Small workshops, school labs and people who build their own engravers, light mills and pick-and-place machines need a ready-made powered axis. They choose it from a catalogue, bolt it down and add their own motor. The product is a ball screw linear slide, sold without motor, switches or cables.

It works indoors in dry air with light dust. The customer's parts fix these interfaces:

- **Motor:** NEMA 23, with a 38.1 mm pilot, four holes on a 47.14 mm square and a 6.35 mm shaft. It gives about 1 N m at working speed and 2 N m at a stall.
- **Table:** four M6 screws on 80 x 35 mm.
- **Machine bed:** flat, with M5 bolts in two rows 60 mm apart, at no fixed pitch.
- **Limit switches:** M4 nuts for 6 mm slots, placed anywhere along the stroke.

The maker is an aluminium machining shop. It cannot harden or grind long shafts, and one fitter builds each slide, without shimming or scraping.

| Need | Target or limit |
|---|---|
| Volume | 1,200 a year |
| Usable stroke | at least 300 mm |
| Payload, lying flat and centred | 60 kg |
| Working thrust at the load face, from 1 N m | 1,130 N |
| Motor stalled at 2 N m | no damage |
| Speed | 50 mm/s working, 100 mm/s rapid |
| Travel per full 1.8° motor step | at most 0.03 mm |
| Repeatability | within 0.05 mm |
| Lead error | at most 0.1 mm in 300 mm |
| Size without motor | at most 540 x 115 x 72 mm |
| Mass without motor | at most 4 kg |
| Works cost | about €130 |

The designer's answer:

**1. Lead: what one newton metre must become**

The lead has to satisfy force, step and speed together. With a 5 mm lead and 90% efficiency, 1 N m gives 2π × 1 × 0.9 / 0.005 = 1,131 N. A full step is 5 / 200 = 0.025 mm. A 10 mm lead halves the force to 565 N and doubles the step, so it fails both. A 4 mm lead gives more force but needs 750 rpm at 50 mm/s instead of 600, where a stepper has less torque.

I take a common 16 mm screw with a 5 mm lead, SFU1605. Rolled class C7 allows about 0.05 mm of lead error in 300 mm, half the limit. A ground screw would spend money on accuracy that nobody asked for.

- Screw life at full thrust: (7,600 / 1,130)³ × 10⁶ turns × 5 mm = about 1,500 km, on a 7.6 kN dynamic rating.
- Buckling, as a pinned 402 mm strut on the 13 mm root: about 18 kN, against 2,260 N at a stall.

**2. Guides: the load face sits above the screw**

Two unsupported 12 mm round rods would sag nearly 2 mm under 60 kg at mid-span (294 N each over 402 mm). Profile rails screwed down along their length avoid that.

The harder case is pitch. The load face is 22.5 mm above the screw axis, so working thrust tips the carriage with 1,130 × 0.0225 = 25 N m. A stall doubles that to 51 N m, and against a tool 50 mm above the load face it gives 2,260 × 0.0725 = 164 N m. Two long MGN12H blocks have a static pitch rating of only 72 N m together, and two standard-length blocks about 27 N m. Four long blocks would leave only 292 mm of stroke. Each rail therefore has two standard-length MGN12C blocks, 35 mm apart. They take the 164 N m as 2.3 kN each, or 2.5 kN with the payload, on a 3.9 kN static rating.

**3. Fitting the nut between the rails**

The screw runs midway between the rails, so its thrust does not twist the carriage sideways. The nut's flange is 40 mm across its flats. With the axis 35 mm up, the lower flat is level with the top of a 15 mm base. A channel 1.3 mm deep gives it room. The same axis height keeps a 57 mm motor 6.5 mm off the bed.

The rails stand 30.5 mm either side of the screw. That leaves 1 mm of aluminium between each block pocket and the nearest nut screw. At 30 mm it would be 0.5 mm. The nut screws are held to 4 N m for this reason.

**4. Length**

The distance between the end plates is 402 mm. The carriage takes 78, the nut flange 10 and its screw heads 5, which leaves 309 mm from stop to stop. The blocks would fit in a 75 mm carriage, but there the holes for two of the nut screws would run into those of the block screws. The 9 mm beyond the usable stroke is for switches and braking.

**5. Base: an extrusion**

The bed bolts and switches have no fixed pitch, so they need continuous slots. A 6063-T6 extrusion supplies these, and the cores for the end screws, at about 480 m a year. Milling them from solid would take a full-length cut for every slot, which works against the €130 target. A steel base of this section would weigh about 2.9 kg instead of 1.0 kg and break the mass limit.

Only the ends, the rail seats and a shoulder beside each seat are milled. One set-up cuts both shoulders, so rails pushed against them lie parallel without adjustment.

**6. Holding the screw without shims**

A bought bearing block would have to be aligned to the rails on every slide. Instead, the motor plate carries the bearings and two 4 mm dowels set its place.

- **Fixed end:** a matched pair of 7001 angular contact bearings, back to back, takes thrust both ways. They lie in one 28 mm bore against a 3 mm lip. They stand 0.5 mm proud of their boss, so a screwed steel cap always presses on the rings and never on the boss. At 20 N m it should give about 3.5 kN, an estimate to be tested.
- **Lip:** clamp plus stall thrust bends its root to (3,500 + 2,260) × 1.05 / (π × 28 × 3² / 6) = 46 MPa, low for 6061-T6, which yields at about 240 MPa.
- **Inner rings:** the ball groove breaks the screw's shoulder, so a ground spacer gives them a whole face. An M12 x 1 locknut clamps them.
- **Floating end:** a 6000 bearing can slide in a through bore. A screw 20 K warmer than the base grows about 0.1 mm.

**7. Plates on a low base**

Thrust acts 35 mm up, but the base is only 15 mm high. Two M5 and two M6 screws press each plate on with about 29 kN, centred 8 mm up. About the lower edge they resist 29 × 7.5 = 217 N m, against 2.26 × 34.5 = 78 N m at a stall. I estimate that the joint starts to open at about 3 kN.

The motor plate is 64 mm high to back the whole bracket. The far plate is 55 mm, so a long table passes 2.5 mm above it.

**8. Motor bracket and coupling**

The bracket carries the motor but no screw thrust. It is a slice of hollow 6063-T6 extrusion, 58 x 57 x 60 mm, centred on the root of the bearing boss. Its 40 mm bore passes over the 39.5 mm cap and the 30 mm coupling, so it comes off without disturbing the bearings.

A bought jaw coupling rated 7 N m carries the 2 N m.

**Making**

- Base: extruded, sawn, milled, drilled, tapped.
- Motor plate and end plate: milled 6061-T6; the boss is threaded on the lathe.
- Carriage: milled from solid 6061-T6, with the block seats and nut face cut in one set-up.
- Bracket: extruded, sawn, milled, black anodised.
- Cap, locknut and spacer: turned C45. Lock pad: copper wire, parted off.
- Bought: screw and nut with machined ends, rails and blocks, bearings, coupling, dowels, circlip, screws and printed labels, which the model leaves out.
- There are no cables or hoses. The nut is greased through an M6 port in its flange.

**Assembly and service**

1. Press in the dowels. Lay each rail with one block on it, push it against its shoulder, slide on the second block from the far end and screw the rail down.
2. Pass the screw with its nut into the carriage, lower them together onto the blocks and fit the block screws.
3. Fit the motor plate, spacer, bearing pair and locknut. Lock the nut before the cap covers its set screw, then fit the cap.
4. Fit the floating bearing, circlip and far plate.
5. Tighten the nut's flange only now. It has 0.25 mm of radial play on its screws, which takes up height error without shims.
6. Clamp on the coupling and pass the bracket over it. Drive the bracket's screws through the motor holes.
7. Grease, run in, and measure drag and backlash. Stick the warning labels on the carriage and pack the instructions.

For bearing service, take off the motor, bracket, coupling and cap, in that order.

**Check against the brief**

| Target | Verdict |
|---|---|
| 1,200 a year | Not shown yet: the processes suit it, but the machining and fitting hours per slide have to be worked out |
| Stroke 300 mm | Met: 309 mm between stops |
| Payload 60 kg | Met when centred: 589 N on four blocks with about 11 kN dynamic rating together |
| Thrust 1,130 N | To be tested, with a miss likely: 1,131 N calculated, with no margin for extra drag, leaves 1 N for seals, wipers and bearings. If they take more, the lead must drop to 4 mm, for 1,414 N, or the buyer be asked for a stronger motor; either raises the stall thrust, so the stall sums must then be redone. Guide life under 25 N m of pitch and the payload is about 8,000 km by calculation |
| Stall | To be tested: plate joints hold by calculation, and so do the guides with a tool 50 mm above the load face, at 2.5 kN on a block rated 3.9 kN; the 7001 pair's static rating and the hold of the M3 rail screws in the base, which the blocks can pull with 2.3 kN on each rail, are to be confirmed |
| Speed | Met for the screw: 600 and 1,200 rpm, with whirl above 8,000 rpm; rapid torque depends on the motor |
| Step 0.03 mm | Met: 0.025 mm |
| Repeatability 0.05 mm | To be tested; about 0.03 mm expected |
| Lead error 0.1 mm | Met by class C7: about 0.05 mm at 20 °C, where lead error is stated. A screw 20 K warmer grows by about 0.07 mm on top, so a position can then be 0.12 mm out, which is over 0.1 mm. The warming in work is to be measured; from about 14 K the buyer's controller must correct for it |
| Size | Met: 484 x 102 x 64 mm |
| Mass 4 kg | To be weighed: 3.81 kg by estimate, only 5% under the limit |
| Motor, table, bed and switch interfaces | Met: 38.18 mm bore for the pilot, holes on 47.14 mm, hub bored 6.35 mm; four M6 on 80 x 35 mm; foot slots 60 mm apart; a 6.2 mm slot along each side |
| Light dust | To be tested |
| Cost €130 | Not costed, which must be done before release, and raised by the four blocks; served by the rolled screw, the extrusions and bearings housed in the plate |

**Trade-offs and open points**

- Working thrust on a tool 50 mm above the load face tips the carriage with 82 N m. With the payload that puts 1.3 kN on a block, a third of its static rating. For guide life, the dynamic rating gives (2.8 / 1.3)³ × 50 km = about 500 km at full thrust; the buyer must say whether that is enough.
- Screw and rails are open. Nut wipers and block seals are the only guard, though M5 holes in plates and carriage can take bellows. At the far end these fold up within the 309 mm between stops, so more than 9 mm of folds there leaves less than 300 mm of stroke. Base, rails and screw must then be lengthened to match, and the mass checked again. The carriage can crush a finger against a plate with up to 2,260 N, so the machine must have guards over both gaps before it gets power. Each side of the carriage therefore bears a 25 mm label with the hand-crushing sign, ISO 7010 W024. The instructions in the box begin: "The carriage can crush fingers against both end plates with 2,260 N. Guard both gaps before you connect the motor to power."
- The screw does not lock itself, so an upright axis needs a braked motor, and the instructions must say so.
- The stops have no bumpers, and the stall sums leave out a blow at 100 mm/s. Its force has to be calculated; if it exceeds the 3 kN that opens a plate joint, both stops need bumpers.
- The motor plate stands 6.5 mm above the load face. A table may overhang the carriage by less than 15 mm at that end if it is to reach the stop.
- With no motor fitted, only the spider's grip holds the outer coupling hub.

design.py (build123d, millimetres) builds the pieces and their assembly, and ends with product, the parts list, where each made piece names the folder of its shop programs. Its other words: bodies: what moves as one, the first standing still; joins: how the copies of a body hold; joints: a tree, each at 0 in the pose drawn; flexible: thin and springy; stops: copies that meet at the end of a range; couples: gears, screws, belts and cables; order: each copy with the way it comes from, and how far; show: about six seconds of the product at work; part_of: the larger machine; carries: the load of its use; yearly: how many are made in a year; spec: the ratings, loads, sizes and flows of such a product; aside: pushed off its place meanwhile; tools: tool points with their payload; unit: two parts of one bought reducer or screw. Part 1 of 2:

FILE: design.py
"""Open-frame ball screw linear slide, 100 mm wide: SFU1605 screw, two MGN12 guides with two blocks each, NEMA 23 motor face.

x lies across the slide, y along the screw away from the motor, z up. y = 0 is the inner face of the motor plate.
"""

from math import cos, pi, radians, sin, sqrt, tan

from build123d import *


# Metric coarse threads and ISO 4762 socket screws, by nominal size
PITCH = {3: 0.5, 4: 0.7, 5: 0.8, 6: 1.0}
TAP_DRILL = {3: 2.5, 4: 3.3, 5: 4.2, 6: 5.0}
CLEARANCE = {3: 3.4, 4: 4.5, 5: 5.5, 6: 6.4}
HEAD_D = {3: 5.5, 4: 7.0, 5: 8.5, 6: 10.0}
KEY = {3: 2.5, 4: 3.0, 5: 4.0, 6: 5.0}
KNURL_FLUTES, KNURL_DEPTH, KNURL_BAND = 30, 0.15, 0.7  # round the heads that stand in the open; the band is a part of the head's height
DRILL_POINT = 140
MOUTH = 0.2  # countersink of a tapped hole, beyond its thread
EDGE = 0.3  # broken edges
LEAD_IN = 0.5  # mouths of bores, ends of spigots and journals

# Layout
WIDTH = 100
LENGTH = 402  # between the plates
AXIS_Z = 35
CARRIAGE_Y = 206.5
CORNERS = ((-1, -1), (1, -1), (1, 1), (-1, 1))

# Base
BASE_H = 15
BASE_CORNER_R = 1
SLOT_R = 0.5
CHANNEL_W, CHANNEL_DEPTH = 31, 1.3  # with sides at 45 degrees; the nut's flange runs over it
CHANNEL_Z = BASE_H - CHANNEL_DEPTH
TOP_SLOT = (8.2, 2, 14, 11)  # mouth, lip, inner width, depth
SIDE_SLOT = (6.2, 1.5, 11, 5.5)  # takes drop-in slot 6 hammer nuts, M4, for sensors
FOOT_SLOT, FOOT_SLOT_X = (6.2, 2, 11, 9.5), 30  # takes drop-in slot 6 T-nuts, under each rail
VOID_X, VOID_Z, VOID_W, VOID_H, VOID_R = 20.5, 10.5, 4, 4.5, 1.5
SCORE_X, SCORE_W, SCORE_DEPTH = 11, 0.7, 0.35  # fine grooves along the channel
SEAT_W, SEAT_DEPTH = 12.6, 0.5  # milled seats of the rails
SEAT_Z = BASE_H - SEAT_DEPTH
SHOULDER_W, SHOULDER_H, SHOULDER_STOCK = 2, 1.7, 0.4  # left of each seat and milled with it: the reference edge of an MGN12 rail

# Joint of base and plate. The four screws press with 29 kN at the height of the face's centroid, which keeps it shut to 3 kN of thrust either way.
OUTER_CORE = (40, 6.5)  # x and z of the M5 pair, tightened to 5.5 N m
INNER_CORE = (13, 9)  # the M6 pair, tightened to 9 N m
CORES = {size: [(side * x, z) for side in (-1, 1)] for size, (x, z) in ((5, OUTER_CORE), (6, INNER_CORE))}
CORE_THREAD = 18
DOWEL_X, DOWEL_Z = 20.5, 4
DOWELS = [(side * DOWEL_X, DOWEL_Z) for side in (-1, 1)]
DOWEL_D, DOWEL_L, DOWEL_SUNK = 4, 14, 8  # ISO 2338
DOWEL_PRESS, DOWEL_PLAY = 0.02, 0.02  # tight in the base, a slip fit in the plate

# MGN12 rail
RAIL_X = 30.5
RAIL_W, RAIL_H, RAIL_L = 12, 8, 400
RAIL_PITCH, RAIL_HOLES, RAIL_FIRST = 25, 16, 5
RAIL_HOLE_D, RAIL_CBORE_D, RAIL_CBORE_DEPTH = 3.5, 6, 4.5
RAIL_Y = (LENGTH - RAIL_L) / 2
RAIL_HOLE_Y = [RAIL_FIRST + k * RAIL_PITCH for k in range(RAIL_HOLES)]
RAIL_SCREW_L = 8

# MGN12C block, heights from the rail's seat
BLOCK_W, BLOCK_L, BLOCK_LOW, BLOCK_TOP = 27, 21.7, 3, 13  # catalogue sizes
BLOCK_STEP = 35  # between the middles of a rail's two blocks
BLOCK_HOLES, BLOCK_THREAD = (20, 15), 3.5  # the holes' spacing across and along
BLOCK_GAP = 0.5  # round the rail
BLOCK_RELIEF_W, BLOCK_RELIEF = 12, 0.3
CAP_L, CAP_TOP = 5.5, 12.6
SEAL_L, SEAL_GAP = 1, 0.1
GUIDE_BALL_D, GUIDE_BALLS = 2.38, 21  # in each of a block's two loops
GUIDE_BALL_Z, LOAD_ROW_X, RETURN_ROW_X = 5.7, 6.3, 10.5
GUIDE_RACE_R, CAP_WAY_R = 1.2, 1.25

# SFU1605 ball screw
SCREW_D, LEAD = 16, 5
NUT_BALL_D, BALL_PATH_R = 3.175, 8.15
ARCH_R, ARCH_OFFSET, ARCH_TOP_R = 1.7, 0.07, 7.7  # gothic arch of the groove, flared above ARCH_TOP_R
JOURNAL_D, JOURNAL_PITCH, JOURNAL_THREAD_L = 12, 1, 7  # fixed end, h5
STUB_D, STUB_L, STUB_PLAY = 10, 15, 0.01  # g6 in the hub's H7 bore
TAIL_D, TAIL_L = 10, 11.5  # floating end, h5: its bearing is a push fit between shoulder and circlip
CLIP_GROOVE_D, CLIP_GROOVE_W = 9.6, 1.1  # DIN 471

# Its nut: body, flange and holes of DIN 69051 form B
FLANGE_D, FLANGE_FLATS, FLANGE_T = 48, 40, 10
NUT_D, NUT_BODY_L, NUT_BORE = 28, 40, 17
NUT_PLAY = 0.02  # g6 body
NUT_PCD, NUT_HOLE_ANGLES = 38, (-45, 0, 45, 135, 180, 225)
NUT_HOLES = [(NUT_PCD / 2 * cos(radians(a)), NUT_PCD / 2 * sin(radians(a))) for a in NUT_HOLE_ANGLES]
NUT_SCREW_L, NUT_SCREW_HEAD = 18, 5  # M5, tightened to 4 N m
NUT_RACE_R = 1.6
WIPER_D, WIPER_L, WIPER_GAP, WIPER_SQUEEZE, WIPER_MOUTH = 23, 4, 0.1, 0.2, 1.5
GREASE_ANGLE, GREASE_THREAD, GREASE_DEPTH, GREASE_WAY_D = 22.5, 6, 7.5, 2  # points up to the left, clear of the rail
GREASE_PLUG_L, GREASE_PLUG_SUNK = 6, 0.2
CIRCUITS, CIRCUIT_TURNS, FIRST_CIRCUIT_TURNS = 4, 1.25, 1.25
LOADED_BALLS, BALL_STEP, LIFTED_BALLS, BALL_LIFT = 12, 25, 3, 1.55  # in each circuit
DEFLECTOR_D, DEFLECTOR_SUNK, DEFLECTOR_WAY_R = 11, 0.2, 1.68
LOADED_ARC = (LOADED_BALLS - 1) * BALL_STEP

# Bearings: bore, outside, width, outside of the inner ring
FIXED_BEARING = (JOURNAL_D, 28, 8, 17.1)  # 7001, a pair back to back
FLOATING_BEARING = (TAIL_D, 26, 8, 15.1)  # 6000
BEARING_BALLS, BEARING_BALL_D, BEARING_PATH_R, BEARING_RACE_R = 10, 4.76, 10, 2.4  # of the 7001
THRUST_SHOULDER_D, RELIEVED_SHOULDER_D, CAGE_T, CAGE_W = 22.6, 24.4, 1.2, 6
SHIELD_SUNK, SHIELD_T, SHIELD_GAP = 0.4, 0.3, 0.1
SHIELD_D, SHIELD_BEAD_D, SHIELD_BEAD_R = 22, 20.4, 0.7  # of the 6000
SPACER_D, SPACER_BORE, SPACER_T = 17, 12.1, 3  # a collar between the groove's broken shoulder and the inner ring
LOCKNUT_D, LOCKNUT_FLATS, LOCKNUT_T = 21, 19, 5  # a thin bearing nut
PAD_D, PAD_L, SET_SCREW_L = 2.4, 1.5, 3
CLIP_T, CLIP_D, CLIP_OFFSET, CLIP_GAP = 1, 12.6, 0.3, 1  # DIN 471 10 x 1
CLIP_LUG_X, CLIP_LUG_Y, CLIP_LUG_R, CLIP_HOLE_D = 2, 6.2, 1.6, 1.5

# Fixed support: the pair lies in one bore in a boss of the motor plate, and a screwed cap presses its outer rings on the lip
LIP_T, LIP_BORE = 3, 24  # lips of plate and cap
PAIR_PROUD = 0.5  # of the boss, so that the cap always bears on the rings
PAIR_END = LIP_T + 2 * FIXED_BEARING[2]
BOSS_END = PAIR_END - PAIR_PROUD
BOSS_D, BOSS_PITCH, BOSS_RELIEF_D, THREAD_RELIEF = 35, 1, 33.5, 1.5  # M35 x 1
FOOT_BORE, SPIGOT_PLAY, SPIGOT_L = 40, 0.03, 2.5  # the root of the boss centres the bracket
SPIGOT_D = FOOT_BORE - SPIGOT_PLAY
BEARING_CAP_D, SKIRT_L, SKIRT_RELIEF_D = 39.5, 6, 35.4  # tightened to 20 N m with threadlocker, for 3.5 kN on the rings
PIN_HOLES, PIN_HOLE_D, PIN_PCD = 4, 3, 31  # for a pin socket

# End plates
MOTOR_PLATE_H, MOTOR_PLATE_T = 64, 10
END_PLATE_H, END_PLATE_T = 55, 12
PLATE_TOP_R, PLATE_FOOT_R = 3, 1
PLATE_RELIEF = 0.2  # the slide stands on its base, not on the plates
PLATE_CBORES = {5: (9.5, 5.5), 6: (10.5, 6.5)}  # diameter and depth, by the screw's size
PLATE_SCREW_L = 20
PLATE_HOLES = {size: [(x, z - AXIS_Z) for x, z in cores] for size, cores in CORES.items()}
PLATE_DOWELS = [(x, z - AXIS_Z) for x, z in DOWELS]
ACCESSORY_PAIR = ((29, 8.5), (33, -2.5))  # M5, out and up from the screw's axis; the carriage has the same
ACCESSORY_HOLES = [(side * x, up) for side in (-1, 1) for x, up in ACCESSORY_PAIR]
PLATE_BLIND_THREAD, PLATE_BLIND_DRILL = 5.5, 7.5  # those of the motor plate

# Motor bracket; the face is NEMA 23
NEMA_PILOT, NEMA_SQUARE = 38.1, 47.14
PILOT_PLAY = 0.08  # a motor's spigot may be 0.05 over
MOTOR_HOLE_D = 5.2  # for M5 bolts and nuts; a straight 4 mm driver passes through to the bracket's own screws
NEMA_HOLES = [(a * NEMA_SQUARE / 2, b * NEMA_SQUARE / 2) for a, b in CORNERS]
BRACKET_W, BRACKET_H, BRACKET_L, BRACKET_CORNER_R = 58, 57, 60, 3
FOOT_T, FACE_T = 9, 8
WALL_T, WALL_H, WALL_ROOT_R, WINDOW_R = 7, 31, 4, 1.5
RIBS, RIB_PITCH, RIB_W, RIB_DEPTH = 18, 1.8, 1, 0.35
BRACKET_SCREW_L = 18

# Jaw coupling, bought: D30 x L40 with clamp hubs
HUB_D, HUB_L, HUB_GAP = 30, 13.5, 13
JAWS, JAW_L, JAW_D, JAW_BORE = 3, 11.5, 29.6, 16
MOTOR_SHAFT_D = 6.35  # the standard NEMA 23 shaft; the same coupling is sold bored 8
HUB_CLEAR = 0.2  # from the locknut; the hub stops on the shaft's shoulder
ARM_AT, ARM_W, ARM_FLANK_R = 11.5, 5.4, 10  # the spider's arms are barrel-shaped, widest at ARM_AT
SLIT_W = 1.2
CLAMP_X, CLAMP_SEAT, CLAMP_CBORE_D, CLAMP_SCREW_L = 9.5, 6.6, 8, 16
SPIDER_D, SPIDER_T, SPIDER_RING_D, SPIDER_BORE = JAW_D, 11.6, 15.6, 11
SPIDER_SQUEEZE, SPIDER_DRAFT, PIP_D = 0.08, 0.5, 2.6  # the spider is greased, so that a hand parts and closes the coupling
COUPLING_TURN = 9  # the clamp screw, from upright

# Carriage
CARRIAGE_W, CARRIAGE_L, CARRIAGE_H, CARRIAGE_CORNER_R = 102, 78, 40, 0.5  # long enough to part the holes of nut screws and block screws
CARRIAGE_Z = SEAT_Z + BLOCK_LOW
POCKET_W, POCKET_L, POCKET_R = 27.1, 73, 1.6  # closed pockets that take the whole outline of a rail's two blocks, 27 x 69.7
POCKET_DEPTH = BLOCK_TOP - BLOCK_LOW
NOTCH_W = 19
NUT_SEAT_D = NUT_D + 0.5  # the nut floats in it, and is screwed fast once the bearings hold the screw in line
AXIS_H = AXIS_Z - CARRIAGE_Z  # above the carriage's underside
BLOCK_SCREWS = [(side * RAIL_X + a * BLOCK_HOLES[0] / 2, along * BLOCK_STEP / 2 + b * BLOCK_HOLES[1] / 2)
                for side in (-1, 1) for along in (-1, 1) for a, b in CORNERS]
BLOCK_SCREW_L, BLOCK_CBORE_D, BLOCK_CBORE_DEPTH = 25, 6, 8
LOAD_W, LOAD_L = 80, 35  # four M6
LOAD_HOLES = [(a * LOAD_W / 2, b * LOAD_L / 2) for a, b in CORNERS]
LOAD_THREAD, LOAD_DRILL = 12, 15
FACE_THREAD, FACE_DRILL = 9.3, 11  # M5 holes in both ends
FLAG_Y, FLAG_Z, FLAG_THREAD, FLAG_DRILL = -14, 16.5, 6, 8  # M5 in the right side

# Places along the screw
PAIR_Y = (-LIP_T, -PAIR_END)  # the outer faces of the bearing pair
SPACER_Y = PAIR_Y[0] + SPACER_T
LOCKNUT_Y = PAIR_Y[1]
HUB_Y = LOCKNUT_Y - LOCKNUT_T - HUB_CLEAR
MOTOR_HUB_Y = HUB_Y - 2 * HUB_L - HUB_GAP
CLIP_Y = LENGTH + FLOATING_BEARING[2]
NUT_Y = CARRIAGE_Y - CARRIAGE_L / 2
STROKE = (-(NUT_Y - FLANGE_T - NUT_SCREW_HEAD), LENGTH - CARRIAGE_Y - CARRIAGE_L / 2)  # from the M5 heads on one plate to the carriage on the other

ON_FLOOR = (Align.CENTER, Align.CENTER, Align.MIN)


def point_length(d):
    """Length of a drill's cone."""
    return d / 2 / tan(radians(DRILL_POINT / 2))


def tapped_hole(size, thread, drilled=None):
    """The room of a tapped hole below z = 0: countersink, thread and, if it is blind, the drill's run-out."""
    r, core = size / 2, TAP_DRILL[size] / 2
    floor = [(core, -thread), (core, -drilled), (0, -drilled - point_length(2 * core))] if drilled else [(0, -thread)]
    with BuildPart() as hole:
        with BuildSketch(Plane.XZ):
            Polygon((0, 0), (r + MOUTH, 0), (r, -MOUTH), (r, -thread), *floor, align=None)
        revolve(axis=Axis.Z)
    return hole.part


def stepped_bore(*steps, lead_in=LEAD_IN):
    """The room of a bore below z = 0, from steps (diameter, depth), each with its lead-in."""
    points, top = [(0, 0)], 0
    for d, depth in steps:
        points += [(d / 2 + lead_in, -top), (d / 2, -top - lead_in), (d / 2, -depth)]
        top = depth
    with BuildPart() as bore:
        with BuildSketch(Plane.XZ):
            Polygon(*points, (0, -top), align=None)
        revolve(axis=Axis.Z)
    return bore.part


def dowel_hole():
    """The room of a blind, reamed hole below z = 0; the dowel stops on its cone."""
    r = (DOWEL_D - DOWEL_PRESS) / 2
    with BuildPart() as hole:
        with BuildSketch(Plane.XZ):
            Polygon((0, 0), (r + EDGE, 0), (r, -EDGE), (r, -DOWEL_SUNK), (0, -DOWEL_SUNK - point_length(2 * r)), align=None)
        revolve(axis=Axis.Z)
    return hole.part


def t_slot(mouth, lip, inner, depth):
    """A T-slot that opens at y = 0 and goes in along +y."""
    with BuildSketch() as slot:
        with Locations((0, (lip + depth) / 2)):
            RectangleRounded(inner, depth - lip, SLOT_R)
        Rectangle(mouth, 2 * lip + 1)
    return slot.sketch


def base_section():
    with BuildSketch() as section:
        with Locations((0, BASE_H / 2)):
            RectangleRounded(WIDTH, BASE_H, BASE_CORNER_R)
        with Locations(Location((0, BASE_H), 180)):
            Trapezoid(CHANNEL_W, CHANNEL_DEPTH, 45, align=(Align.CENTER, Align.MIN), mode=Mode.SUBTRACT)
        with Locations(*[(side * RAIL_X - RAIL_W / 2 + (SHOULDER_STOCK - SHOULDER_W) / 2, SEAT_Z) for side in (-1, 1)]):
            RectangleRounded(SHOULDER_W + SHOULDER_STOCK, 2 * SHOULDER_H, SLOT_R)
        with Locations(Location((0, CHANNEL_Z), 180)):
            add(t_slot(*TOP_SLOT), mode=Mode.SUBTRACT)
        with Locations(*[Location((side * WIDTH / 2, BASE_H / 2), side * 90) for side in (-1, 1)]):
            add(t_slot(*SIDE_SLOT), mode=Mode.SUBTRACT)
        with GridLocations(2 * FOOT_SLOT_X, 0, 2, 1):
            add(t_slot(*FOOT_SLOT), mode=Mode.SUBTRACT)
        with Locations((-VOID_X, VOID_Z), (VOID_X, VOID_Z)):
            RectangleRounded(VOID_W, VOID_H, VOID_R, mode=Mode.SUBTRACT)
        for size, cores in CORES.items():
            with Locations(*cores):
                Circle(TAP_DRILL[size] / 2, mode=Mode.SUBTRACT)
        with Locations((-SCORE_X, CHANNEL_Z), (SCORE_X, CHANNEL_Z)):
            Polygon((-SCORE_W / 2, 0), (0, -SCORE_DEPTH), (SCORE_W / 2, 0), align=None, mode=Mode.SUBTRACT)
    return section.sketch


def base_ends(points):
    """The places of points (x, z) on both ends of the base, each pointing outward."""
    return [end(y, x, z) for end, y in ((to_motor, 0), (to_end, LENGTH)) for x, z in points]


def make_base():
    with BuildPart() as base:
        extrude(Plane.XZ * base_section(), amount=LENGTH, dir=(0, 1, 0))
        with BuildSketch(Plane.XY.offset(SEAT_Z)):
            with Locations(*[(side * RAIL_X - RAIL_W / 2, 0) for side in (-1, 1)]):
                Rectangle(SEAT_W, LENGTH, align=Align.MIN)
        extrude(amount=SHOULDER_H, mode=Mode.SUBTRACT)
        with Locations(*[(side * RAIL_X, RAIL_Y + y, SEAT_Z) for side in (-1, 1) for y in RAIL_HOLE_Y]):
            add(tapped_hole(3, SEAT_Z - FOOT_SLOT[3]), mode=Mode.SUBTRACT)
        for size, cores in CORES.items():
            with Locations(*base_ends(cores)):
                add(tapped_hole(size, CORE_THREAD), mode=Mode.SUBTRACT)
        with Locations(*base_ends(DOWELS)):
            add(dowel_hole(), mode=Mode.SUBTRACT)
    return base.part


def plate_blank(height, thickness):
    """What both plates share: the origin is on the screw's axis in the inner face, y is up and z points outward."""
    with BuildPart() as plate:
        with BuildSketch() as outline:
            with Locations((0, (height + PLATE_RELIEF) / 2 - AXIS_Z)):
                Rectangle(WIDTH, height - PLATE_RELIEF)
            fillet(outline.vertices().group_by(Axis.Y)[-1], PLATE_TOP_R)
            fillet(outline.vertices().group_by(Axis.Y)[0], PLATE_FOOT_R)
        extrude(amount=thickness)
        chamfer(plate.edges().group_by(Axis.Z)[0] + plate.edges().group_by(Axis.Z)[-1], EDGE)
        for size, (d, depth) in PLATE_CBORES.items():
            with Locations(*[(x, y, thickness) for x, y in PLATE_HOLES[size]]):
                CounterBoreHole(CLEARANCE[size] / 2, d / 2, depth)
        with Locations(*[Location((x, y, 0), (180, 0, 0)) for x, y in PLATE_DOWELS]):
            add(stepped_bore((DOWEL_D + DOWEL_PLAY, thickness), lead_in=EDGE), mode=Mode.SUBTRACT)
    return plate.part


def make_motor_plate():
    spigot, relief, boss, step = SPIGOT_D / 2, BOSS_RELIEF_D / 2, BOSS_D / 2, MOTOR_PLATE_T + SPIGOT_L
    with BuildPart() as plate:
        add(plate_blank(MOTOR_PLATE_H, MOTOR_PLATE_T))
        with BuildSketch(Plane.XZ):
            Polygon((0, MOTOR_PLATE_T), (spigot, MOTOR_PLATE_T), (spigot, step - EDGE), (spigot - EDGE, step), (relief, step), (relief, step + THREAD_RELIEF),
                    (boss, step + THREAD_RELIEF), (boss, BOSS_END - LEAD_IN), (boss - LEAD_IN, BOSS_END), (0, BOSS_END), align=None)
        revolve(axis=Axis.Z)
        with Locations((0, 0, BOSS_END)):
            add(stepped_bore((FIXED_BEARING[1], BOSS_END - LIP_T)), mode=Mode.SUBTRACT)
        with Locations((0, 0, MOTOR_PLATE_T)), Locations(*NEMA_HOLES):
            add(tapped_hole(5, MOTOR_PLATE_T), mode=Mode.SUBTRACT)
        with Locations(Rotation(180, 0, 0)):
            add(stepped_bore((LIP_BORE, LIP_T), lead_in=EDGE), mode=Mode.SUBTRACT)
        with Locations(*[Location((x, y, 0), (180, 0, 0)) for x, y in ACCESSORY_HOLES]):
            add(tapped_hole(5, PLATE_BLIND_THREAD, PLATE_BLIND_DRILL), mode=Mode.SUBTRACT)
    return plate.part


def make_bearing_cap():
    """The lip bears on the outer ring at z = 0, and the threaded skirt points to -z."""
    with BuildPart() as cap:
        with BuildSketch(Plane.XY.offset(-SKIRT_L)):
            Circle(BEARING_CAP_D / 2)
        extrude(amount=SKIRT_L + LIP_T)
        chamfer(cap.edges().filter_by(GeomType.CIRCLE), EDGE)
        Hole(LIP_BORE / 2)
        with Locations(Location((0, 0, -SKIRT_L), (180, 0, 0))):
            add(stepped_bore((BOSS_D, SKIRT_L), lead_in=MOUTH), mode=Mode.SUBTRACT)
        with BuildSketch():
            Circle(SKIRT_RELIEF_D / 2)
        extrude(amount=-THREAD_RELIEF, mode=Mode.SUBTRACT)
        with Locations((0, 0, LIP_T)), PolarLocations(PIN_PCD / 2, PIN_HOLES):
            Hole(PIN_HOLE_D / 2, LIP_T)
    return cap.part


def make_end_plate():
    with BuildPart() as plate:
        add(plate_blank(END_PLATE_H, END_PLATE_T))
        # The bore goes right through, so that the floating bearing can slide.
        with Locations((0, 0, END_PLATE_T), Rotation(180, 0, 0)):
            add(stepped_bore((FLOATING_BEARING[1], END_PLATE_T / 2)), mode=Mode.SUBTRACT)
        with Locations(*[Location((x, y, z), (turn, 0, 0)) for x, y in ACCESSORY_HOLES for z, turn in ((0, 180), (END_PLATE_T, 0))]):
            add(tapped_hole(5, END_PLATE_T / 2), mode=Mode.SUBTRACT)
    return plate.part


def bracket_section(start=0, end=BRACKET_L):
    """The hollow, ribbed extrusion, seen from above: x across, y from the foot to the motor face."""
    window = BRACKET_L - FOOT_T - FACE_T
    with BuildSketch() as section:
        with Locations((0, (start + end) / 2)):
            Rectangle(BRACKET_W, end - start)
        with Locations((0, FOOT_T + window / 2)):
            RectangleRounded(BRACKET_W - 2 * WALL_T, window, WINDOW_R, mode=Mode.SUBTRACT)
            with GridLocations(BRACKET_W, RIB_PITCH, 2, RIBS):
                Polygon((0, -RIB_W / 2), (RIB_DEPTH, 0), (0, RIB_W / 2), (-RIB_DEPTH, 0), align=None, mode=Mode.SUBTRACT)
    return section.sketch


def make_motor_bracket():
    """The origin is on the screw's axis in the face that meets the plate; y is up and z points to the motor."""
    window = BRACKET_L - FOOT_T - FACE_T
    with BuildPart() as bracket:
        extrude(Plane.XZ * bracket_section(), amount=BRACKET_H / 2, both=True)
        with BuildSketch():
            RectangleRounded(BRACKET_W, BRACKET_H, BRACKET_CORNER_R)
        extrude(amount=BRACKET_L, mode=Mode.INTERSECT)
        # The walls are cut down above and below, to open the way to the screws.
        with BuildSketch(Plane.YZ):
            with Locations(*[(side * (WALL_H + BRACKET_H) / 2, FOOT_T + window / 2) for side in (-1, 1)]):
                RectangleRounded(BRACKET_H, window, WALL_ROOT_R)
        extrude(amount=BRACKET_W, both=True, mode=Mode.SUBTRACT)
        with Locations(Rotation(180, 0, 0)):
            add(stepped_bore((FOOT_BORE, FOOT_T)), mode=Mode.SUBTRACT)
        with Locations((0, 0, FOOT_T)), Locations(*NEMA_HOLES):
            Hole(CLEARANCE[5] / 2, FOOT_T)
        with Locations((0, 0, BRACKET_L)):
            add(stepped_bore((NEMA_PILOT + PILOT_PLAY, FACE_T), lead_in=EDGE), mode=Mode.SUBTRACT)
            with Locations(*NEMA_HOLES):
                Hole(MOTOR_HOLE_D / 2, FACE_T)
    return bracket.part


def make_carriage():
    """The origin is the middle of the underside."""
    with BuildPart() as carriage:
        with BuildSketch():
            RectangleRounded(CARRIAGE_W, CARRIAGE_L, CARRIAGE_CORNER_R)
        extrude(amount=CARRIAGE_H)
        with BuildSketch():
            with GridLocations(2 * RAIL_X, 0, 2, 1):
                RectangleRounded(POCKET_W, POCKET_L, POCKET_R)
                Rectangle(NOTCH_W, CARRIAGE_L)
        extrude(amount=POCKET_DEPTH, mode=Mode.SUBTRACT)
        chamfer(carriage.edges().group_by(Axis.Z)[0] + carriage.edges().group_by(Axis.Z)[-1], EDGE)
        with Locations((0, 0, CARRIAGE_H)):
            with Locations(*BLOCK_SCREWS):
                CounterBoreHole(CLEARANCE[3] / 2, BLOCK_CBORE_D / 2, BLOCK_CBORE_DEPTH)
            with Locations(*LOAD_HOLES):
                add(tapped_hole(6, LOAD_THREAD, LOAD_DRILL), mode=Mode.SUBTRACT)
        near, far = to_motor(-CARRIAGE_L / 2, 0, AXIS_H), to_end(CARRIAGE_L / 2, 0, AXIS_H)
        with Locations(near, far):
            add(stepped_bore((NUT_SEAT_D, CARRIAGE_L / 2)), mode=Mode.SUBTRACT)
            with Locations(*ACCESSORY_HOLES):
                add(tapped_hole(5, FACE_THREAD, FACE_DRILL), mode=Mode.SUBTRACT)
        with Locations(near), Locations(*NUT_HOLES):
            add(tapped_hole(5, FACE_THREAD, FACE_DRILL), mode=Mode.SUBTRACT)
        with Locations(Location((CARRIAGE_W / 2, FLAG_Y, FLAG_Z), (0, 90, 0))):
            add(tapped_hole(5, FLAG_THREAD, FLAG_DRILL), mode=Mode.SUBTRACT)
    return carriage.part


def spider_arm(squeeze=0.0):
    """The barrel outline of the arm that points along +x; the jaws' flanks are its counterpart."""
    with BuildSketch() as arm:
        with Locations((ARM_AT, ARM_W / 2 - ARM_FLANK_R)):
            Circle(ARM_FLANK_R + squeeze)
        with Locations((ARM_AT, ARM_FLANK_R - ARM_W / 2)):
            Circle(ARM_FLANK_R + squeeze, mode=Mode.INTERSECT)
    return arm.sketch


def coupling_hub(shaft):
    """The back is z = 0 and the jaws point up; the slit lies along +x, and the clamp screw comes from +y."""
    half = radians(90 / JAWS)
    with BuildPart() as hub:
        with BuildSketch(Plane.XZ):
            Polygon((0, 0), (HUB_D / 2, 0), (HUB_D / 2, HUB_L - EDGE), (JAW_D / 2, HUB_L), (JAW_D / 2, HUB_L + JAW_L), (0, HUB_L + JAW_L), align=None)
        revolve(axis=Axis.Z)
        chamfer(hub.edges().group_by(Axis.Z)[0] + hub.edges().group_by(Axis.Z)[-1], LEAD_IN)
        with Locations((0, 0, HUB_L + JAW_L)):
            Hole(JAW_BORE / 2, JAW_L)
        with BuildSketch(Plane.XY.offset(HUB_L)):
            with PolarLocations(0, JAWS, start_angle=180):
                Polygon((0, 0), (HUB_D * sin(half), HUB_D * cos(half)), (-HUB_D * sin(half), HUB_D * cos(half)), align=None)
            with PolarLocations(0, 2 * JAWS):
                add(spider_arm())
        extrude(amount=JAW_L, mode=Mode.SUBTRACT)
        # The tips of the flanks lead the spider in.
        chamfer(hub.edges().group_by(Axis.Z)[-1].filter_by(lambda edge: round(edge.radius) == ARM_FLANK_R), LEAD_IN)
        with Locations(Rotation(180, 0, 0)):
            add(stepped_bore((shaft, HUB_L)), mode=Mode.SUBTRACT)
        with BuildSketch():
            Rectangle(HUB_D, SLIT_W, align=(Align.MIN, Align.CENTER))
        extrude(amount=HUB_L, mode=Mode.SUBTRACT)
        with Locations(Location((CLAMP_X, HUB_D / 2, HUB_L / 2), (-90, 0, 0))):
            CounterBoreHole(CLEARANCE[4] / 2, CLAMP_CBORE_D / 2, HUB_D / 2 - CLAMP_SEAT, HUB_D / 2)
            Hole(4 / 2, HUB_D)
    return hub.part


def make_screw_hub():
    return coupling_hub(STUB_D)


def make_motor_hub():
    return coupling_hub(MOTOR_SHAFT_D)


def make_spider():
    """Drafted both ways from its middle plane, z = 0. The pips keep the hubs apart."""
    with BuildPart() as spider:
        with BuildSketch() as star:
            Circle(SPIDER_RING_D / 2)
            with PolarLocations(0, 2 * JAWS):
                add(spider_arm(SPIDER_SQUEEZE))
            Circle(SPIDER_D / 2, mode=Mode.INTERSECT)
        extrude(star.sketch, amount=SPIDER_T / 2, taper=SPIDER_DRAFT)
        Cone(SPIDER_BORE / 2, SPIDER_BORE / 2 + SPIDER_T / 2 * tan(radians(SPIDER_DRAFT)), SPIDER_T / 2, align=ON_FLOOR, mode=Mode.SUBTRACT)
        pip = (HUB_GAP - SPIDER_T) / 2
        with Locations((0, 0, SPIDER_T / 2)), PolarLocations(ARM_AT, 2 * JAWS):
            Cone(PIP_D / 2 + pip / 2, PIP_D / 2, pip, align=ON_FLOOR)
        mirror(about=Plane.XY)
    return spider.part


def make_locknut():
    """M12 x 1; the face z = 0 bears on the inner ring, and the set screw comes from +y."""
    with BuildPart() as nut:
        Cylinder(LOCKNUT_D / 2, LOCKNUT_T, align=ON_FLOOR)
        Hole(JOURNAL_D / 2)
        chamfer(nut.edges().filter_by(GeomType.CIRCLE).group_by(SortBy.RADIUS)[-1], EDGE)
        Box(LOCKNUT_FLATS, LOCKNUT_D, LOCKNUT_T, align=ON_FLOOR, mode=Mode.INTERSECT)
        with Locations(Location((0, LOCKNUT_D / 2, LOCKNUT_T / 2), (-90, 0, 0))):
            Hole(3 / 2, LOCKNUT_D / 2)
    return nut.part


def make_lock_pad():
    with BuildPart() as pad:
        Cylinder(PAD_D / 2, PAD_L, align=ON_FLOOR)
    return pad.part


def make_spacer_ring():
    with BuildPart() as ring:
        with BuildSketch():
            Circle(SPACER_D / 2)
            Circle(SPACER_BORE / 2, mode=Mode.SUBTRACT)
        extrude(amount=SPACER_T)
    return ring.part


def make_dowel():
    with BuildPart() as dowel:
        Cylinder(DOWEL_D / 2, DOWEL_L, align=ON_FLOOR)
        chamfer(dowel.edges().filter_by(GeomType.CIRCLE), 0.1 * DOWEL_D)
    return dowel.part


def make_ball_screw():
    """Bought with machined ends. z is the product's y."""
    root = BALL_PATH_R + ARCH_OFFSET - sqrt(ARCH_R**2 - ARCH_OFFSET**2)
    half = sqrt(ARCH_R**2 - (BALL_PATH_R + ARCH_OFFSET - ARCH_TOP_R) ** 2) - ARCH_OFFSET
    flare = BALL_PATH_R - ARCH_TOP_R
    with BuildPart() as turn:
        with BuildLine() as path:
            Helix(LEAD, LEAD, BALL_PATH_R)
        with BuildSketch(Plane.XZ):
            with BuildLine():
                RadiusArc((root, 0), (ARCH_TOP_R, half), ARCH_R)
                Polyline((ARCH_TOP_R, half), (ARCH_TOP_R + flare, half + flare), (ARCH_TOP_R + flare, -half - flare), (ARCH_TOP_R, -half))
                RadiusArc((ARCH_TOP_R, -half), (root, 0), ARCH_R)
            make_face()
        sweep(path=path.line, is_frenet=True)
    stub, journal, tail, groove, tip, end = (STUB_D - STUB_PLAY) / 2, JOURNAL_D / 2, TAIL_D / 2, CLIP_GROOVE_D / 2, HUB_Y - STUB_L, LENGTH + TAIL_L
    with BuildPart() as screw:
        with BuildSketch(Plane.XY.offset(SPACER_Y)):
            Circle(SCREW_D / 2)
        extrude(amount=LENGTH - SPACER_Y)
        with Locations(*[(0, 0, k * LEAD) for k in range(-1, LENGTH // LEAD + 1)]):
            add(turn.part, mode=Mode.SUBTRACT)
        with BuildSketch(Plane.XZ):
            Polygon((0, tip), (stub - LEAD_IN, tip), (stub, tip + LEAD_IN), (stub, HUB_Y), (journal - EDGE, HUB_Y), (journal, HUB_Y + EDGE),
                    (journal, SPACER_Y), (0, SPACER_Y), align=None)
            Polygon((0, LENGTH), (tail, LENGTH), (tail, CLIP_Y), (groove, CLIP_Y), (groove, CLIP_Y + CLIP_GROOVE_W), (tail, CLIP_Y + CLIP_GROOVE_W),
                    (tail, end - LEAD_IN), (tail - LEAD_IN, end), (0, end), align=None)
        revolve(axis=Axis.Z)
    return screw.part


def ball_place(angle, lifted=0.0):
    """A ball's centre in a circuit that starts on +x at z = 0. lifted, 0 to 1, is its way back over the crest."""
    r = BALL_PATH_R + BALL_LIFT * sin(pi * lifted)
    back = lifted - sin(2 * pi * lifted) / (2 * pi)
    return Vector(r * cos(radians(angle)), r * sin(radians(angle)), LEAD * (angle / 360 - back))


def crossing(lifted):
    return ball_place(LOADED_ARC + lifted * (360 - LOADED_ARC), min(max(lifted, 0), 1))


def circuits():
    """Where each circuit starts in the nut."""
    turns = [FIRST_CIRCUIT_TURNS + k * CIRCUIT_TURNS for k in range(CIRCUITS)]
    return [Location((0, 0, t * LEAD), (0, 0, t * 360)) for t in turns]


def deflector_window():
    """The radial hole over a circuit's crossing."""
    middle = crossing(0.5)
    with BuildPart() as window:
        with BuildSketch(Plane(origin=(0, 0, middle.Z), z_dir=(middle.X, middle.Y, 0))):
            Circle(DEFLECTOR_D / 2)
        extrude(amount=NUT_D)
    return window.part


def make_ball_nut():
    """The flange's seat is z = 0, and the body points to +z."""
    with BuildPart() as turn:
        with BuildLine() as path:
            Helix(LEAD, LEAD, BALL_PATH_R)
        with BuildSketch(Plane.XZ):
            with Locations((BALL_PATH_R, 0)):
                Circle(NUT_RACE_R)
        sweep(path=path.line, is_frenet=True)
    with BuildPart() as nut:
        with BuildSketch():
            Circle(FLANGE_D / 2)
        extrude(amount=-FLANGE_T)
        Cylinder((NUT_D - NUT_PLAY) / 2, NUT_BODY_L, align=ON_FLOOR)
        chamfer(nut.edges().group_by(Axis.Z)[0] + nut.edges().group_by(Axis.Z)[-1], LEAD_IN)
        Box(FLANGE_D, FLANGE_FLATS, 2 * NUT_BODY_L, mode=Mode.INTERSECT)
        Hole(NUT_BORE / 2)
        with Locations(*NUT_HOLES):
            Hole(CLEARANCE[5] / 2)
        with Locations((0, 0, NUT_BODY_L), (0, 0, -FLANGE_T)):
            Hole(WIPER_D / 2, WIPER_L)
        with Locations(*[(0, 0, k * LEAD) for k in range(-FLANGE_T // LEAD, NUT_BODY_L // LEAD)]):
            add(turn.part, mode=Mode.SUBTRACT)
        with Locations(*circuits()):
            add(deflector_window(), mode=Mode.SUBTRACT)
        with Locations(grease_port()):
            Hole(GREASE_THREAD / 2, GREASE_DEPTH)
            Hole(GREASE_WAY_D / 2, FLANGE_D / 2)
    return nut.part


def grease_port():
    return Rotation(0, 0, GREASE_ANGLE) * Location((FLANGE_D / 2, 0, -FLANGE_T / 2), (0, 90, 0))


def make_deflector():
    """A plug with an S-shaped way that lifts the balls over the crest and back one turn."""
    with BuildPart() as plug:
        with BuildSketch():
            Circle(NUT_D / 2 - DEFLECTOR_SUNK)
            Circle(NUT_BORE / 2, mode=Mode.SUBTRACT)
        extrude(amount=2 * LEAD, both=True)
        add(deflector_window(), mode=Mode.INTERSECT)
        with BuildLine() as way:
            Spline(*[crossing(k / 4) for k in range(-1, 6)])
        with BuildSketch(Plane(origin=way.line @ 0, z_dir=way.line % 0)):
            Circle(DEFLECTOR_WAY_R)
        sweep(path=way.line, mode=Mode.SUBTRACT)
    return plug.part


def make_wiper():
    with BuildPart() as wiper:
        Cylinder((WIPER_D + WIPER_SQUEEZE) / 2, WIPER_L, align=ON_FLOOR)
        Hole(SCREW_D / 2 + WIPER_GAP)
        chamfer(wiper.edges().group_by(Axis.Z)[0].sort_by(SortBy.RADIUS)[0], WIPER_MOUTH)
    return wiper.part


def make_nut_balls():
    """The balls of all the nut's circuits."""
    loaded = [ball_place(k * BALL_STEP) for k in range(LOADED_BALLS)]
    lifted = [crossing((k + 1) / (LIFTED_BALLS + 1)) for k in range(LIFTED_BALLS)]
    with BuildPart() as balls:
        with Locations(*circuits()), Locations(*loaded, *lifted):
            Sphere(NUT_BALL_D / 2)
    return balls.part


def make_rail():
    """The origin is the middle of the seat at the motor end."""
    with BuildPart() as rail:
        with BuildSketch(Plane.XZ) as section:
            Rectangle(RAIL_W, RAIL_H, align=(Align.CENTER, Align.MIN))
            chamfer(section.vertices(), EDGE)
            with Locations((-LOAD_ROW_X, GUIDE_BALL_Z), (LOAD_ROW_X, GUIDE_BALL_Z)):
                Circle(GUIDE_RACE_R, mode=Mode.SUBTRACT)
        extrude(amount=-RAIL_L)
        with Locations(*[(0, y, RAIL_H) for y in RAIL_HOLE_Y]):
            Hole(RAIL_HOLE_D / 2, RAIL_H)
            add(stepped_bore((RAIL_CBORE_D, RAIL_CBORE_DEPTH), lead_in=MOUTH), mode=Mode.SUBTRACT)
    return rail.part


def saddle(width, top, gap):
    """The section of a block's part, astride the rail."""
    with BuildSketch() as section:
        with Locations((0, (BLOCK_LOW + top) / 2)):
            Rectangle(width, top - BLOCK_LOW)
        chamfer(section.vertices(), EDGE)
        Rectangle(RAIL_W + 2 * gap, 2 * (RAIL_H + gap), mode=Mode.SUBTRACT)
    return section.sketch


def make_guide_block():
    with BuildPart() as block:
        with BuildSketch(Plane.XZ):
            add(saddle(BLOCK_W, BLOCK_TOP, BLOCK_GAP))
            with Locations((0, BLOCK_TOP)):
                Rectangle(BLOCK_RELIEF_W, 2 * BLOCK_RELIEF, mode=Mode.SUBTRACT)
            with Locations(*[(side * x, GUIDE_BALL_Z) for side in (-1, 1) for x in (LOAD_ROW_X, RETURN_ROW_X)]):
                Circle(GUIDE_RACE_R, mode=Mode.SUBTRACT)
        extrude(amount=BLOCK_L / 2, both=True)
        with Locations((0, 0, BLOCK_TOP)), GridLocations(*BLOCK_HOLES, 2, 2):
            Hole(3 / 2, BLOCK_THREAD)
    return block.part


def make_block_cap():
    """It lies on the block's +y end, and turns both loops of balls round."""
    with BuildPart() as cap:
        extrude(Plane.XZ.offset(-BLOCK_L / 2) * saddle(BLOCK_W, CAP_TOP, BLOCK_GAP), amount=CAP_L, dir=(0, 1, 0))
        with Locations(*[(side * (LOAD_ROW_X + RETURN_ROW_X) / 2, BLOCK_L / 2, GUIDE_BALL_Z) for side in (-1, 1)]):
            Torus((RETURN_ROW_X - LOAD_ROW_X) / 2, CAP_WAY_R, mode=Mode.SUBTRACT)
    return cap.part


def make_block_seal():
    with BuildPart() as seal:
        extrude(Plane.XZ.offset(-BLOCK_L / 2 - CAP_L) * saddle(BLOCK_W, CAP_TOP, SEAL_GAP), amount=SEAL_L, dir=(0, 1, 0))
    return seal.part


def make_guide_balls():
    """A block's balls, evenly spaced round its two loops."""
    r = (RETURN_ROW_X - LOAD_ROW_X) / 2
    with BuildSketch() as loop:
        with Locations((LOAD_ROW_X + r, 0)):
            SlotCenterToCenter(BLOCK_L, 2 * r, rotation=90)
    points = [loop.wire() @ (k / GUIDE_BALLS) for k in range(GUIDE_BALLS)]
    with BuildPart() as balls:
        with Locations(*[(side * p.X, p.Y, GUIDE_BALL_Z) for side in (-1, 1) for p in points]):
            Sphere(GUIDE_BALL_D / 2)
    return balls.part


def make_fixed_inner_ring():
    bore, _, width, shoulder = FIXED_BEARING
    with BuildPart() as ring:
        Cylinder(shoulder / 2, width, align=ON_FLOOR)
        Hole(bore / 2)
        with Locations((0, 0, width / 2)):
            Torus(BEARING_PATH_R, BEARING_RACE_R, mode=Mode.SUBTRACT)
    return ring.part


def make_fixed_outer_ring():
    """The shoulder that takes the thrust is at the top, and the two of a pair lie back to back."""
    _, outside, width, shoulder = FIXED_BEARING
    with BuildPart() as ring:
        Cylinder(outside / 2, width, align=ON_FLOOR)
        chamfer(ring.edges().filter_by(GeomType.CIRCLE), EDGE)
        Hole(THRUST_SHOULDER_D / 2)
        Hole(RELIEVED_SHOULDER_D / 2, width / 2)
        with Locations((0, 0, width / 2)):
            Torus(BEARING_PATH_R, BEARING_RACE_R, mode=Mode.SUBTRACT)
        with BuildSketch(Plane.XY.offset(SHIELD_SUNK), Plane.XY.offset(width - SHIELD_SUNK - SHIELD_T)):
            Circle(outside / 2 - EDGE)
            Circle(shoulder / 2 + SHIELD_GAP, mode=Mode.SUBTRACT)
        extrude(amount=SHIELD_T)
    return ring.part


def make_bearing_balls():
    with BuildPart() as balls:
        with Locations((0, 0, FIXED_BEARING[2] / 2)), PolarLocations(BEARING_PATH_R, BEARING_BALLS):
            Sphere(BEARING_BALL_D / 2)
    return balls.part


def make_bearing_cage():
    with BuildPart() as cage:
        with BuildSketch(Plane.XY.offset(FIXED_BEARING[2] / 2)):
            Circle(BEARING_PATH_R + CAGE_T / 2)
            Circle(BEARING_PATH_R - CAGE_T / 2, mode=Mode.SUBTRACT)
        extrude(amount=CAGE_W / 2, both=True)
        with Locations((0, 0, FIXED_BEARING[2] / 2)), PolarLocations(BEARING_PATH_R, BEARING_BALLS):
            Cylinder(BEARING_RACE_R, BEARING_BALL_D, rotation=(0, 90, 0), mode=Mode.SUBTRACT)
    return cage.part


def make_floating_inner_ring():
    bore, _, width, shoulder = FLOATING_BEARING
    with BuildPart() as ring:
        Cylinder(shoulder / 2, width, align=ON_FLOOR)
        Hole(bore / 2)
    return ring.part


def make_floating_outer_ring():
    _, outside, width, shoulder = FLOATING_BEARING
    with BuildPart() as ring:
        Cylinder(outside / 2, width, align=ON_FLOOR)
        chamfer(ring.edges().filter_by(GeomType.CIRCLE), EDGE)
        Hole((shoulder + SHIELD_GAP) / 2)
        with Locations((0, 0, 0), (0, 0, width)):
            Hole(SHIELD_D / 2, SHIELD_SUNK)
            Torus(SHIELD_BEAD_D / 2, SHIELD_BEAD_R, mode=Mode.SUBTRACT)
    return ring.part


def make_circlip():
    with BuildPart() as clip:
        with BuildSketch():
            with Locations((0, -CLIP_OFFSET)):
                Circle(CLIP_D / 2)
            with Locations((-CLIP_LUG_X, CLIP_LUG_Y), (CLIP_LUG_X, CLIP_LUG_Y)):
                Circle(CLIP_LUG_R)
                Circle(CLIP_HOLE_D / 2, mode=Mode.SUBTRACT)
            Circle(CLIP_GROOVE_D / 2, mode=Mode.SUBTRACT)
            Rectangle(CLIP_GAP, CLIP_D, align=(Align.CENTER, Align.MIN), mode=Mode.SUBTRACT)
        extrude(amount=CLIP_T)
    return clip.part


def socket_screw(size, length, knurled=False):
    """ISO 4762."""
    with BuildPart() as screw:
        Cylinder(HEAD_D[size] / 2, size, align=ON_FLOOR)
        with BuildSketch():
            Circle(size / 2)
        extrude(amount=-length)
        chamfer(screw.edges().group_by(Axis.Z)[-1], 0.08 * size)
        chamfer(screw.edges().group_by(Axis.Z)[0], 0.12 * size)
        with BuildSketch(Plane.XY.offset(size)):
            RegularPolygon(KEY[size] / 2, 6, major_radius=False)
        extrude(amount=-0.55 * size, mode=Mode.SUBTRACT)
        if knurled:
            with BuildSketch():
                with PolarLocations(HEAD_D[size] / 2, KNURL_FLUTES):
                    RegularPolygon(KNURL_DEPTH, 4)
            extrude(amount=KNURL_BAND * size, mode=Mode.SUBTRACT)
    return screw.part


def set_screw(size, length):
    """ISO 4026."""
    with BuildPart() as screw:
        with BuildSketch():
            Circle(size / 2)
        extrude(amount=-length)
        chamfer(screw.edges().group_by(Axis.Z)[0], 0.1 * size)
        with BuildSketch():
            RegularPolygon(size / 4, 6, major_radius=False)
        extrude(amount=-0.4 * length, mode=Mode.SUBTRACT)
    return screw.part


def make_rail_screw():
    return socket_screw(3, RAIL_SCREW_L)


def make_block_screw():
    return socket_screw(3, BLOCK_SCREW_L)


def make_clamp_screw():
    return socket_screw(4, CLAMP_SCREW_L)


def make_nut_screw():
    return socket_screw(5, NUT_SCREW_L, knurled=True)


def make_bracket_screw():
    return socket_screw(5, BRACKET_SCREW_L, knurled=True)


def make_plate_screw():
    return socket_screw(5, PLATE_SCREW_L)


def make_inner_plate_screw():
    return socket_screw(6, PLATE_SCREW_L)


def make_lock_screw():
    return set_screw(3, SET_SCREW_L)


def make_grease_plug():
    return set_screw(GREASE_THREAD, GREASE_PLUG_L)


def to_motor(y, x=0, z=AXIS_Z):
    """A place whose z points to the motor and whose y is up."""
    return Location(Plane(origin=(x, y, z), x_dir=(1, 0, 0), z_dir=(0, -1, 0)))


def to_end(y, x=0, z=AXIS_Z):
    """A place whose z points to the far end and whose y is up."""
    return Location(Plane(origin=(x, y, z), x_dir=(-1, 0, 0), z_dir=(0, 1, 0)))


def plate_seats(size):
    """Where the heads of the plates' screws of that size bear."""
    depth = PLATE_CBORES[size][1]
    return [seat * Location(hole) for seat in (to_motor(depth - MOTOR_PLATE_T), to_end(LENGTH + END_PLATE_T - depth)) for hole in PLATE_HOLES[size]]

NUT_AT = to_end(NUT_Y)
PAIR_AT = [to_motor(PAIR_Y[0]), to_end(PAIR_Y[1])]
BLOCKS_AT = [Location((side * RAIL_X, CARRIAGE_Y + along * BLOCK_STEP / 2, SEAT_Z)) for side in (-1, 1) for along in (-1, 1)]
HUBS_AT = [to_motor(HUB_Y) * Rotation(0, 0, COUPLING_TURN), to_end(MOTOR_HUB_Y) * Rotation(0, 0, -COUPLING_TURN - 180 / JAWS)]
CLAMPS_AT = [hub * Location((CLAMP_X, CLAMP_SEAT, HUB_L / 2), (-90, 0, 0)) for hub in HUBS_AT]
PLUG_AT = NUT_AT * grease_port()

if __name__ == "__main__":
    rail, block, cap, seal, guide_balls = make_rail(), make_guide_block(), make_block_cap(), make_block_seal(), make_guide_balls()
    wiper, deflector, dowel = make_wiper(), make_deflector(), make_dowel()
    fixed_inner, fixed_outer, bearing_balls, cage = make_fixed_inner_ring(), make_fixed_outer_ring(), make_bearing_balls(), make_bearing_cage()
    rail_screw, block_screw, clamp_screw = make_rail_screw(), make_block_screw(), make_clamp_screw()
    nut_screw, bracket_screw, plate_screw, inner_plate_screw = make_nut_screw(), make_bracket_screw(), make_plate_screw(), make_inner_plate_screw()
    block_ends = [at * Rotation(0, 0, turn) for at in BLOCKS_AT for turn in (0, 180)]
    assembly = Compound(children=[
        Location() * make_base(),  # Base-1
        to_motor(0) * make_motor_plate(),  # Motor plate-1
        to_end(LENGTH) * make_end_plate(),  # End plate-1
        *[at * Location((0, 0, -DOWEL_SUNK)) * dowel for at in base_ends(DOWELS)],  # Dowel
        *[seat * plate_screw for seat in plate_seats(5)],  # Plate screw
        *[seat * inner_plate_screw for seat in plate_seats(6)],  # Inner plate screw
        to_motor(-MOTOR_PLATE_T) * make_motor_bracket(),  # Motor bracket-1
        *[to_motor(-MOTOR_PLATE_T - FOOT_T) * Location(hole) * bracket_screw for hole in NEMA_HOLES],  # Bracket screw
        *[Location((side * RAIL_X, RAIL_Y, SEAT_Z)) * rail for side in (-1, 1)],  # Rail
        *[Location((side * RAIL_X, RAIL_Y + y, SEAT_Z + RAIL_H - RAIL_CBORE_DEPTH)) * rail_screw for side in (-1, 1) for y in RAIL_HOLE_Y],  # Rail screw
        *[at * block for at in BLOCKS_AT],  # Guide block
        *[at * cap for at in block_ends],  # Block cap
        *[at * seal for at in block_ends],  # Block seal
        *[at * guide_balls for at in BLOCKS_AT],  # Guide balls
        Location((0, CARRIAGE_Y, CARRIAGE_Z)) * make_carriage(),  # Carriage-1
        *[Location((x, CARRIAGE_Y + y, CARRIAGE_Z + CARRIAGE_H - BLOCK_CBORE_DEPTH)) * block_screw for x, y in BLOCK_SCREWS],  # Block screw
        to_end(0) * Rotation(0, 0, -360 * NUT_Y / LEAD) * make_ball_screw(),  # Ball screw-1
        NUT_AT * make_ball_nut(),  # Ball nut-1
        *[at * wiper for at in (to_end(NUT_Y - FLANGE_T), to_motor(NUT_Y + NUT_BODY_L))],  # Wiper
        *[NUT_AT * circuit * deflector for circuit in circuits()],  # Deflector
        NUT_AT * make_nut_balls(),  # Nut balls-1
        PLUG_AT * Location((0, 0, -GREASE_PLUG_SUNK)) * make_grease_plug(),  # Grease plug-1
        *[to_motor(NUT_Y - FLANGE_T) * Location(hole) * nut_screw for hole in NUT_HOLES],  # Nut screw
        *[at * fixed_inner for at in PAIR_AT],  # Fixed inner ring
        *[at * fixed_outer for at in PAIR_AT],  # Fixed outer ring
        *[at * bearing_balls for at in PAIR_AT],  # Bearing balls
        *[at * cage for at in PAIR_AT],  # Bearing cage
        to_motor(PAIR_Y[1]) * make_bearing_cap(),  # Bearing cap-1
        to_motor(SPACER_Y) * make_spacer_ring(),  # Spacer ring-1
        to_motor(LOCKNUT_Y) * make_locknut(),  # Locknut-1
        Location((0, LOCKNUT_Y - LOCKNUT_T / 2, AXIS_Z + JOURNAL_D / 2)) * make_lock_pad(),  # Lock pad-1
        Location((0, LOCKNUT_Y - LOCKNUT_T / 2, AXIS_Z + JOURNAL_D / 2 + PAD_L + SET_SCREW_L)) * make_lock_screw(),  # Lock screw-1
        to_end(LENGTH) * make_floating_inner_ring(),  # Floating inner ring-1
        to_end(LENGTH) * make_floating_outer_ring(),  # Floating outer ring-1
        to_end(CLIP_Y) * make_circlip(),  # Circlip-1
        HUBS_AT[0] * make_screw_hub(),  # Screw hub-1
        HUBS_AT[0] * Location((0, 0, HUB_L + HUB_GAP / 2)) * make_spider(),  # Spider-1
        HUBS_AT[1] * make_motor_hub(),  # Motor hub-1
        *[at * clamp_screw for at in CLAMPS_AT],  # Clamp screw
    ])


def copies(name, last, first=1):
    return [f"{name}-{k}" for k in range(first, last + 1)]


def block_parts(k):
    """Block k with its caps, seals and balls; 1 and 2 run on the first rail, 3 and 4 on the second."""
    return [f"Guide block-{k}", *copies("Block cap", 2 * k, 2 * k - 1), *copies("Block seal", 2 * k, 2 * k - 1), f"Guide balls-{k}"]


def guide_slider(k):
    """All that runs on rail k, 1 or 2."""
    return block_parts(2 * k - 1) + block_parts(2 * k)


def fixed_bearing(k):
    return [f"{name}-{k}" for name in ("Fixed inner ring", "Fixed outer ring", "Bearing balls", "Bearing cage")]


def way(place):
    """The direction of a place's z."""
    return list(Plane(place).z_dir)


GUIDE = "MGN12C linear guide, 400 mm rail with two blocks"
BALL_SCREW = "SFU1605 ball screw C7 with flanged nut, ends machined"
FIXED_PAIR = "7001 angular contact ball bearing 12x28x8, shielded, matched back to back"
COUPLING = f"D30 x L40 clamp jaw coupling, bores {STUB_D} and {MOTOR_SHAFT_D}, rated 7 N m"
UP, MOTORWARD, ENDWARD = [0, 0, 1], [0, -1, 0], [0, 1, 0]
NUT_PARTS = ["Ball nut-1", *copies("Wiper", 2), *copies("Deflector", CIRCUITS), "Nut balls-1"]
COVERED = [f"Rail screw-{rail * RAIL_HOLES + k + 1}" for rail in range(2) for k, y in enumerate(RAIL_HOLE_Y) if abs(RAIL_Y + y - CARRIAGE_Y) < 1.5 * RAIL_PITCH]
TURN_PER_MM = 360 / LEAD
PAYLOAD_KG = 60  # lying flat; an estimate
INPUT_NM, RUNNING_NM, EFFICIENCY = 2, 1, 0.9  # what a common NEMA 23 stepper puts in, at rest and at working speed
THRUST_N, RUNNING_N = (round(2 * pi * torque * EFFICIENCY / (LEAD / 1000), -1) for torque in (INPUT_NM, RUNNING_NM))
# THRUST_N is the force at a stall. In work the four blocks may take 82 N m of pitch, a third of their static rating: RUNNING_N 50 mm above the load face.
TOOL_POINT = [0, CARRIAGE_Y, CARRIAGE_Z + CARRIAGE_H]
CLAMP_THREAD = {"male": False, "d": 4, "pitch": PITCH[4], "from": [CLAMP_X, -SLIT_W / 2, HUB_L / 2], "to": [CLAMP_X, -sqrt(HUB_D**2 / 4 - CLAMP_X**2), HUB_L / 2]}

product = {
    "name": "Ball screw linear slide",
    "yearly": 1200,
    "pieces": {
        "Base": {"folder": "base", "material": "aluminium 6063-T6", "finish": "aluminium"},
        "Motor plate": {"folder": "motor_plate", "material": "aluminium 6061-T6", "finish": "aluminium", "threads": [
            {"male": True, "d": BOSS_D, "pitch": BOSS_PITCH, "from": [0, 0, BOSS_END], "to": [0, 0, MOTOR_PLATE_T + SPIGOT_L + THREAD_RELIEF]}]},
        "Bearing cap": {"folder": "bearing_cap", "material": "steel C45", "finish": "blackened steel", "threads": [
            {"male": False, "d": BOSS_D, "pitch": BOSS_PITCH, "from": [0, 0, -SKIRT_L], "to": [0, 0, -THREAD_RELIEF]}]},
        "End plate": {"folder": "end_plate", "material": "aluminium 6061-T6", "finish": "aluminium"},
        "Carriage": {"folder": "carriage", "material": "aluminium 6061-T6", "finish": "aluminium"},
        "Motor bracket": {"folder": "motor_bracket", "material": "aluminium 6063-T6", "finish": "black anodised"},
        "Locknut": {"folder": "locknut", "material": "steel C45", "finish": "blackened steel"},
        "Lock pad": {"folder": "lock_pad", "material": "copper", "finish": "copper"},
        "Spacer ring": {"folder": "spacer_ring", "material": "steel C45", "finish": "steel"},
        "Screw hub": {"bought": COUPLING, "material": "aluminium 6061-T6", "finish": "aluminium", "grams": 26, "threads": [CLAMP_THREAD]},
        "Motor hub": {"bought": COUPLING, "material": "aluminium 6061-T6", "finish": "aluminium", "grams": 28, "threads": [CLAMP_THREAD]},
        "Spider": {"bought": COUPLING, "material": "TPU", "finish": "#f0541e plastic", "grams": 4},
        "Rail": {"bought": GUIDE, "material": "steel", "finish": "steel", "grams": 260},
        "Guide block": {"bought": GUIDE, "material": "steel", "finish": "steel", "grams": 30, "threads": [
            {"male": False, "d": 3, "pitch": PITCH[3], "from": [x, y, BLOCK_TOP], "to": [x, y, BLOCK_TOP - BLOCK_THREAD]}
            for x in (-BLOCK_HOLES[0] / 2, BLOCK_HOLES[0] / 2) for y in (-BLOCK_HOLES[1] / 2, BLOCK_HOLES[1] / 2)]},
        "Block cap": {"bought": GUIDE, "material": "acetal (POM)", "finish": "black plastic", "grams": 1.3},
        "Block seal": {"bought": GUIDE, "material": "rubber NBR", "finish": "black rubber", "grams": 0.3},
        "Guide balls": {"bought": GUIDE, "material": "steel", "finish": "chrome", "grams": 2.3},
        "Ball screw": {"bought": BALL_SCREW, "material": "steel", "finish": "chrome", "grams": 560, "threads": [
            {"male": True, "d": JOURNAL_D, "pitch": JOURNAL_PITCH, "from": [0, 0, HUB_Y], "to": [0, 0, HUB_Y + JOURNAL_THREAD_L]}]},
        "Ball nut": {"bought": BALL_SCREW, "material": "steel", "finish": "steel", "grams": 195, "threads": [
            {"male": False, "d": GREASE_THREAD, "pitch": PITCH[GREASE_THREAD], "from": list(grease_port().position),
             "to": list((grease_port() * Location((0, 0, -GREASE_DEPTH))).position)}]},
        "Wiper": {"bought": BALL_SCREW, "material": "rubber NBR", "finish": "black rubber", "grams": 1},
        "Deflector": {"bought": BALL_SCREW, "material": "PA6-GF30", "finish": "#c8452c plastic", "grams": 0.6},
        "Nut balls": {"bought": BALL_SCREW, "material": "steel", "finish": "chrome", "grams": 8},
        "Fixed inner ring": {"bought": FIXED_PAIR, "material": "steel", "finish": "steel", "grams": 6},
        "Fixed outer ring": {"bought": FIXED_PAIR, "material": "steel", "finish": "steel", "grams": 10},
        "Bearing balls": {"bought": FIXED_PAIR, "material": "steel", "finish": "chrome", "grams": 4.4},
        "Bearing cage": {"bought": FIXED_PAIR, "material": "PA6-GF30", "finish": "#b98a3c plastic", "grams": 0.3},
        "Floating inner ring": {"bought": "BEARING 6000"},
        "Floating outer ring": {"bought": "BEARING 6000"},
        "Dowel": {"bought": f"ISO2338 {DOWEL_D}x{DOWEL_L}"},
        "Circlip": {"bought": "DIN 471 circlip 10x1", "material": "spring steel", "finish": "blackened steel", "grams": 0.4, "flexible": True},
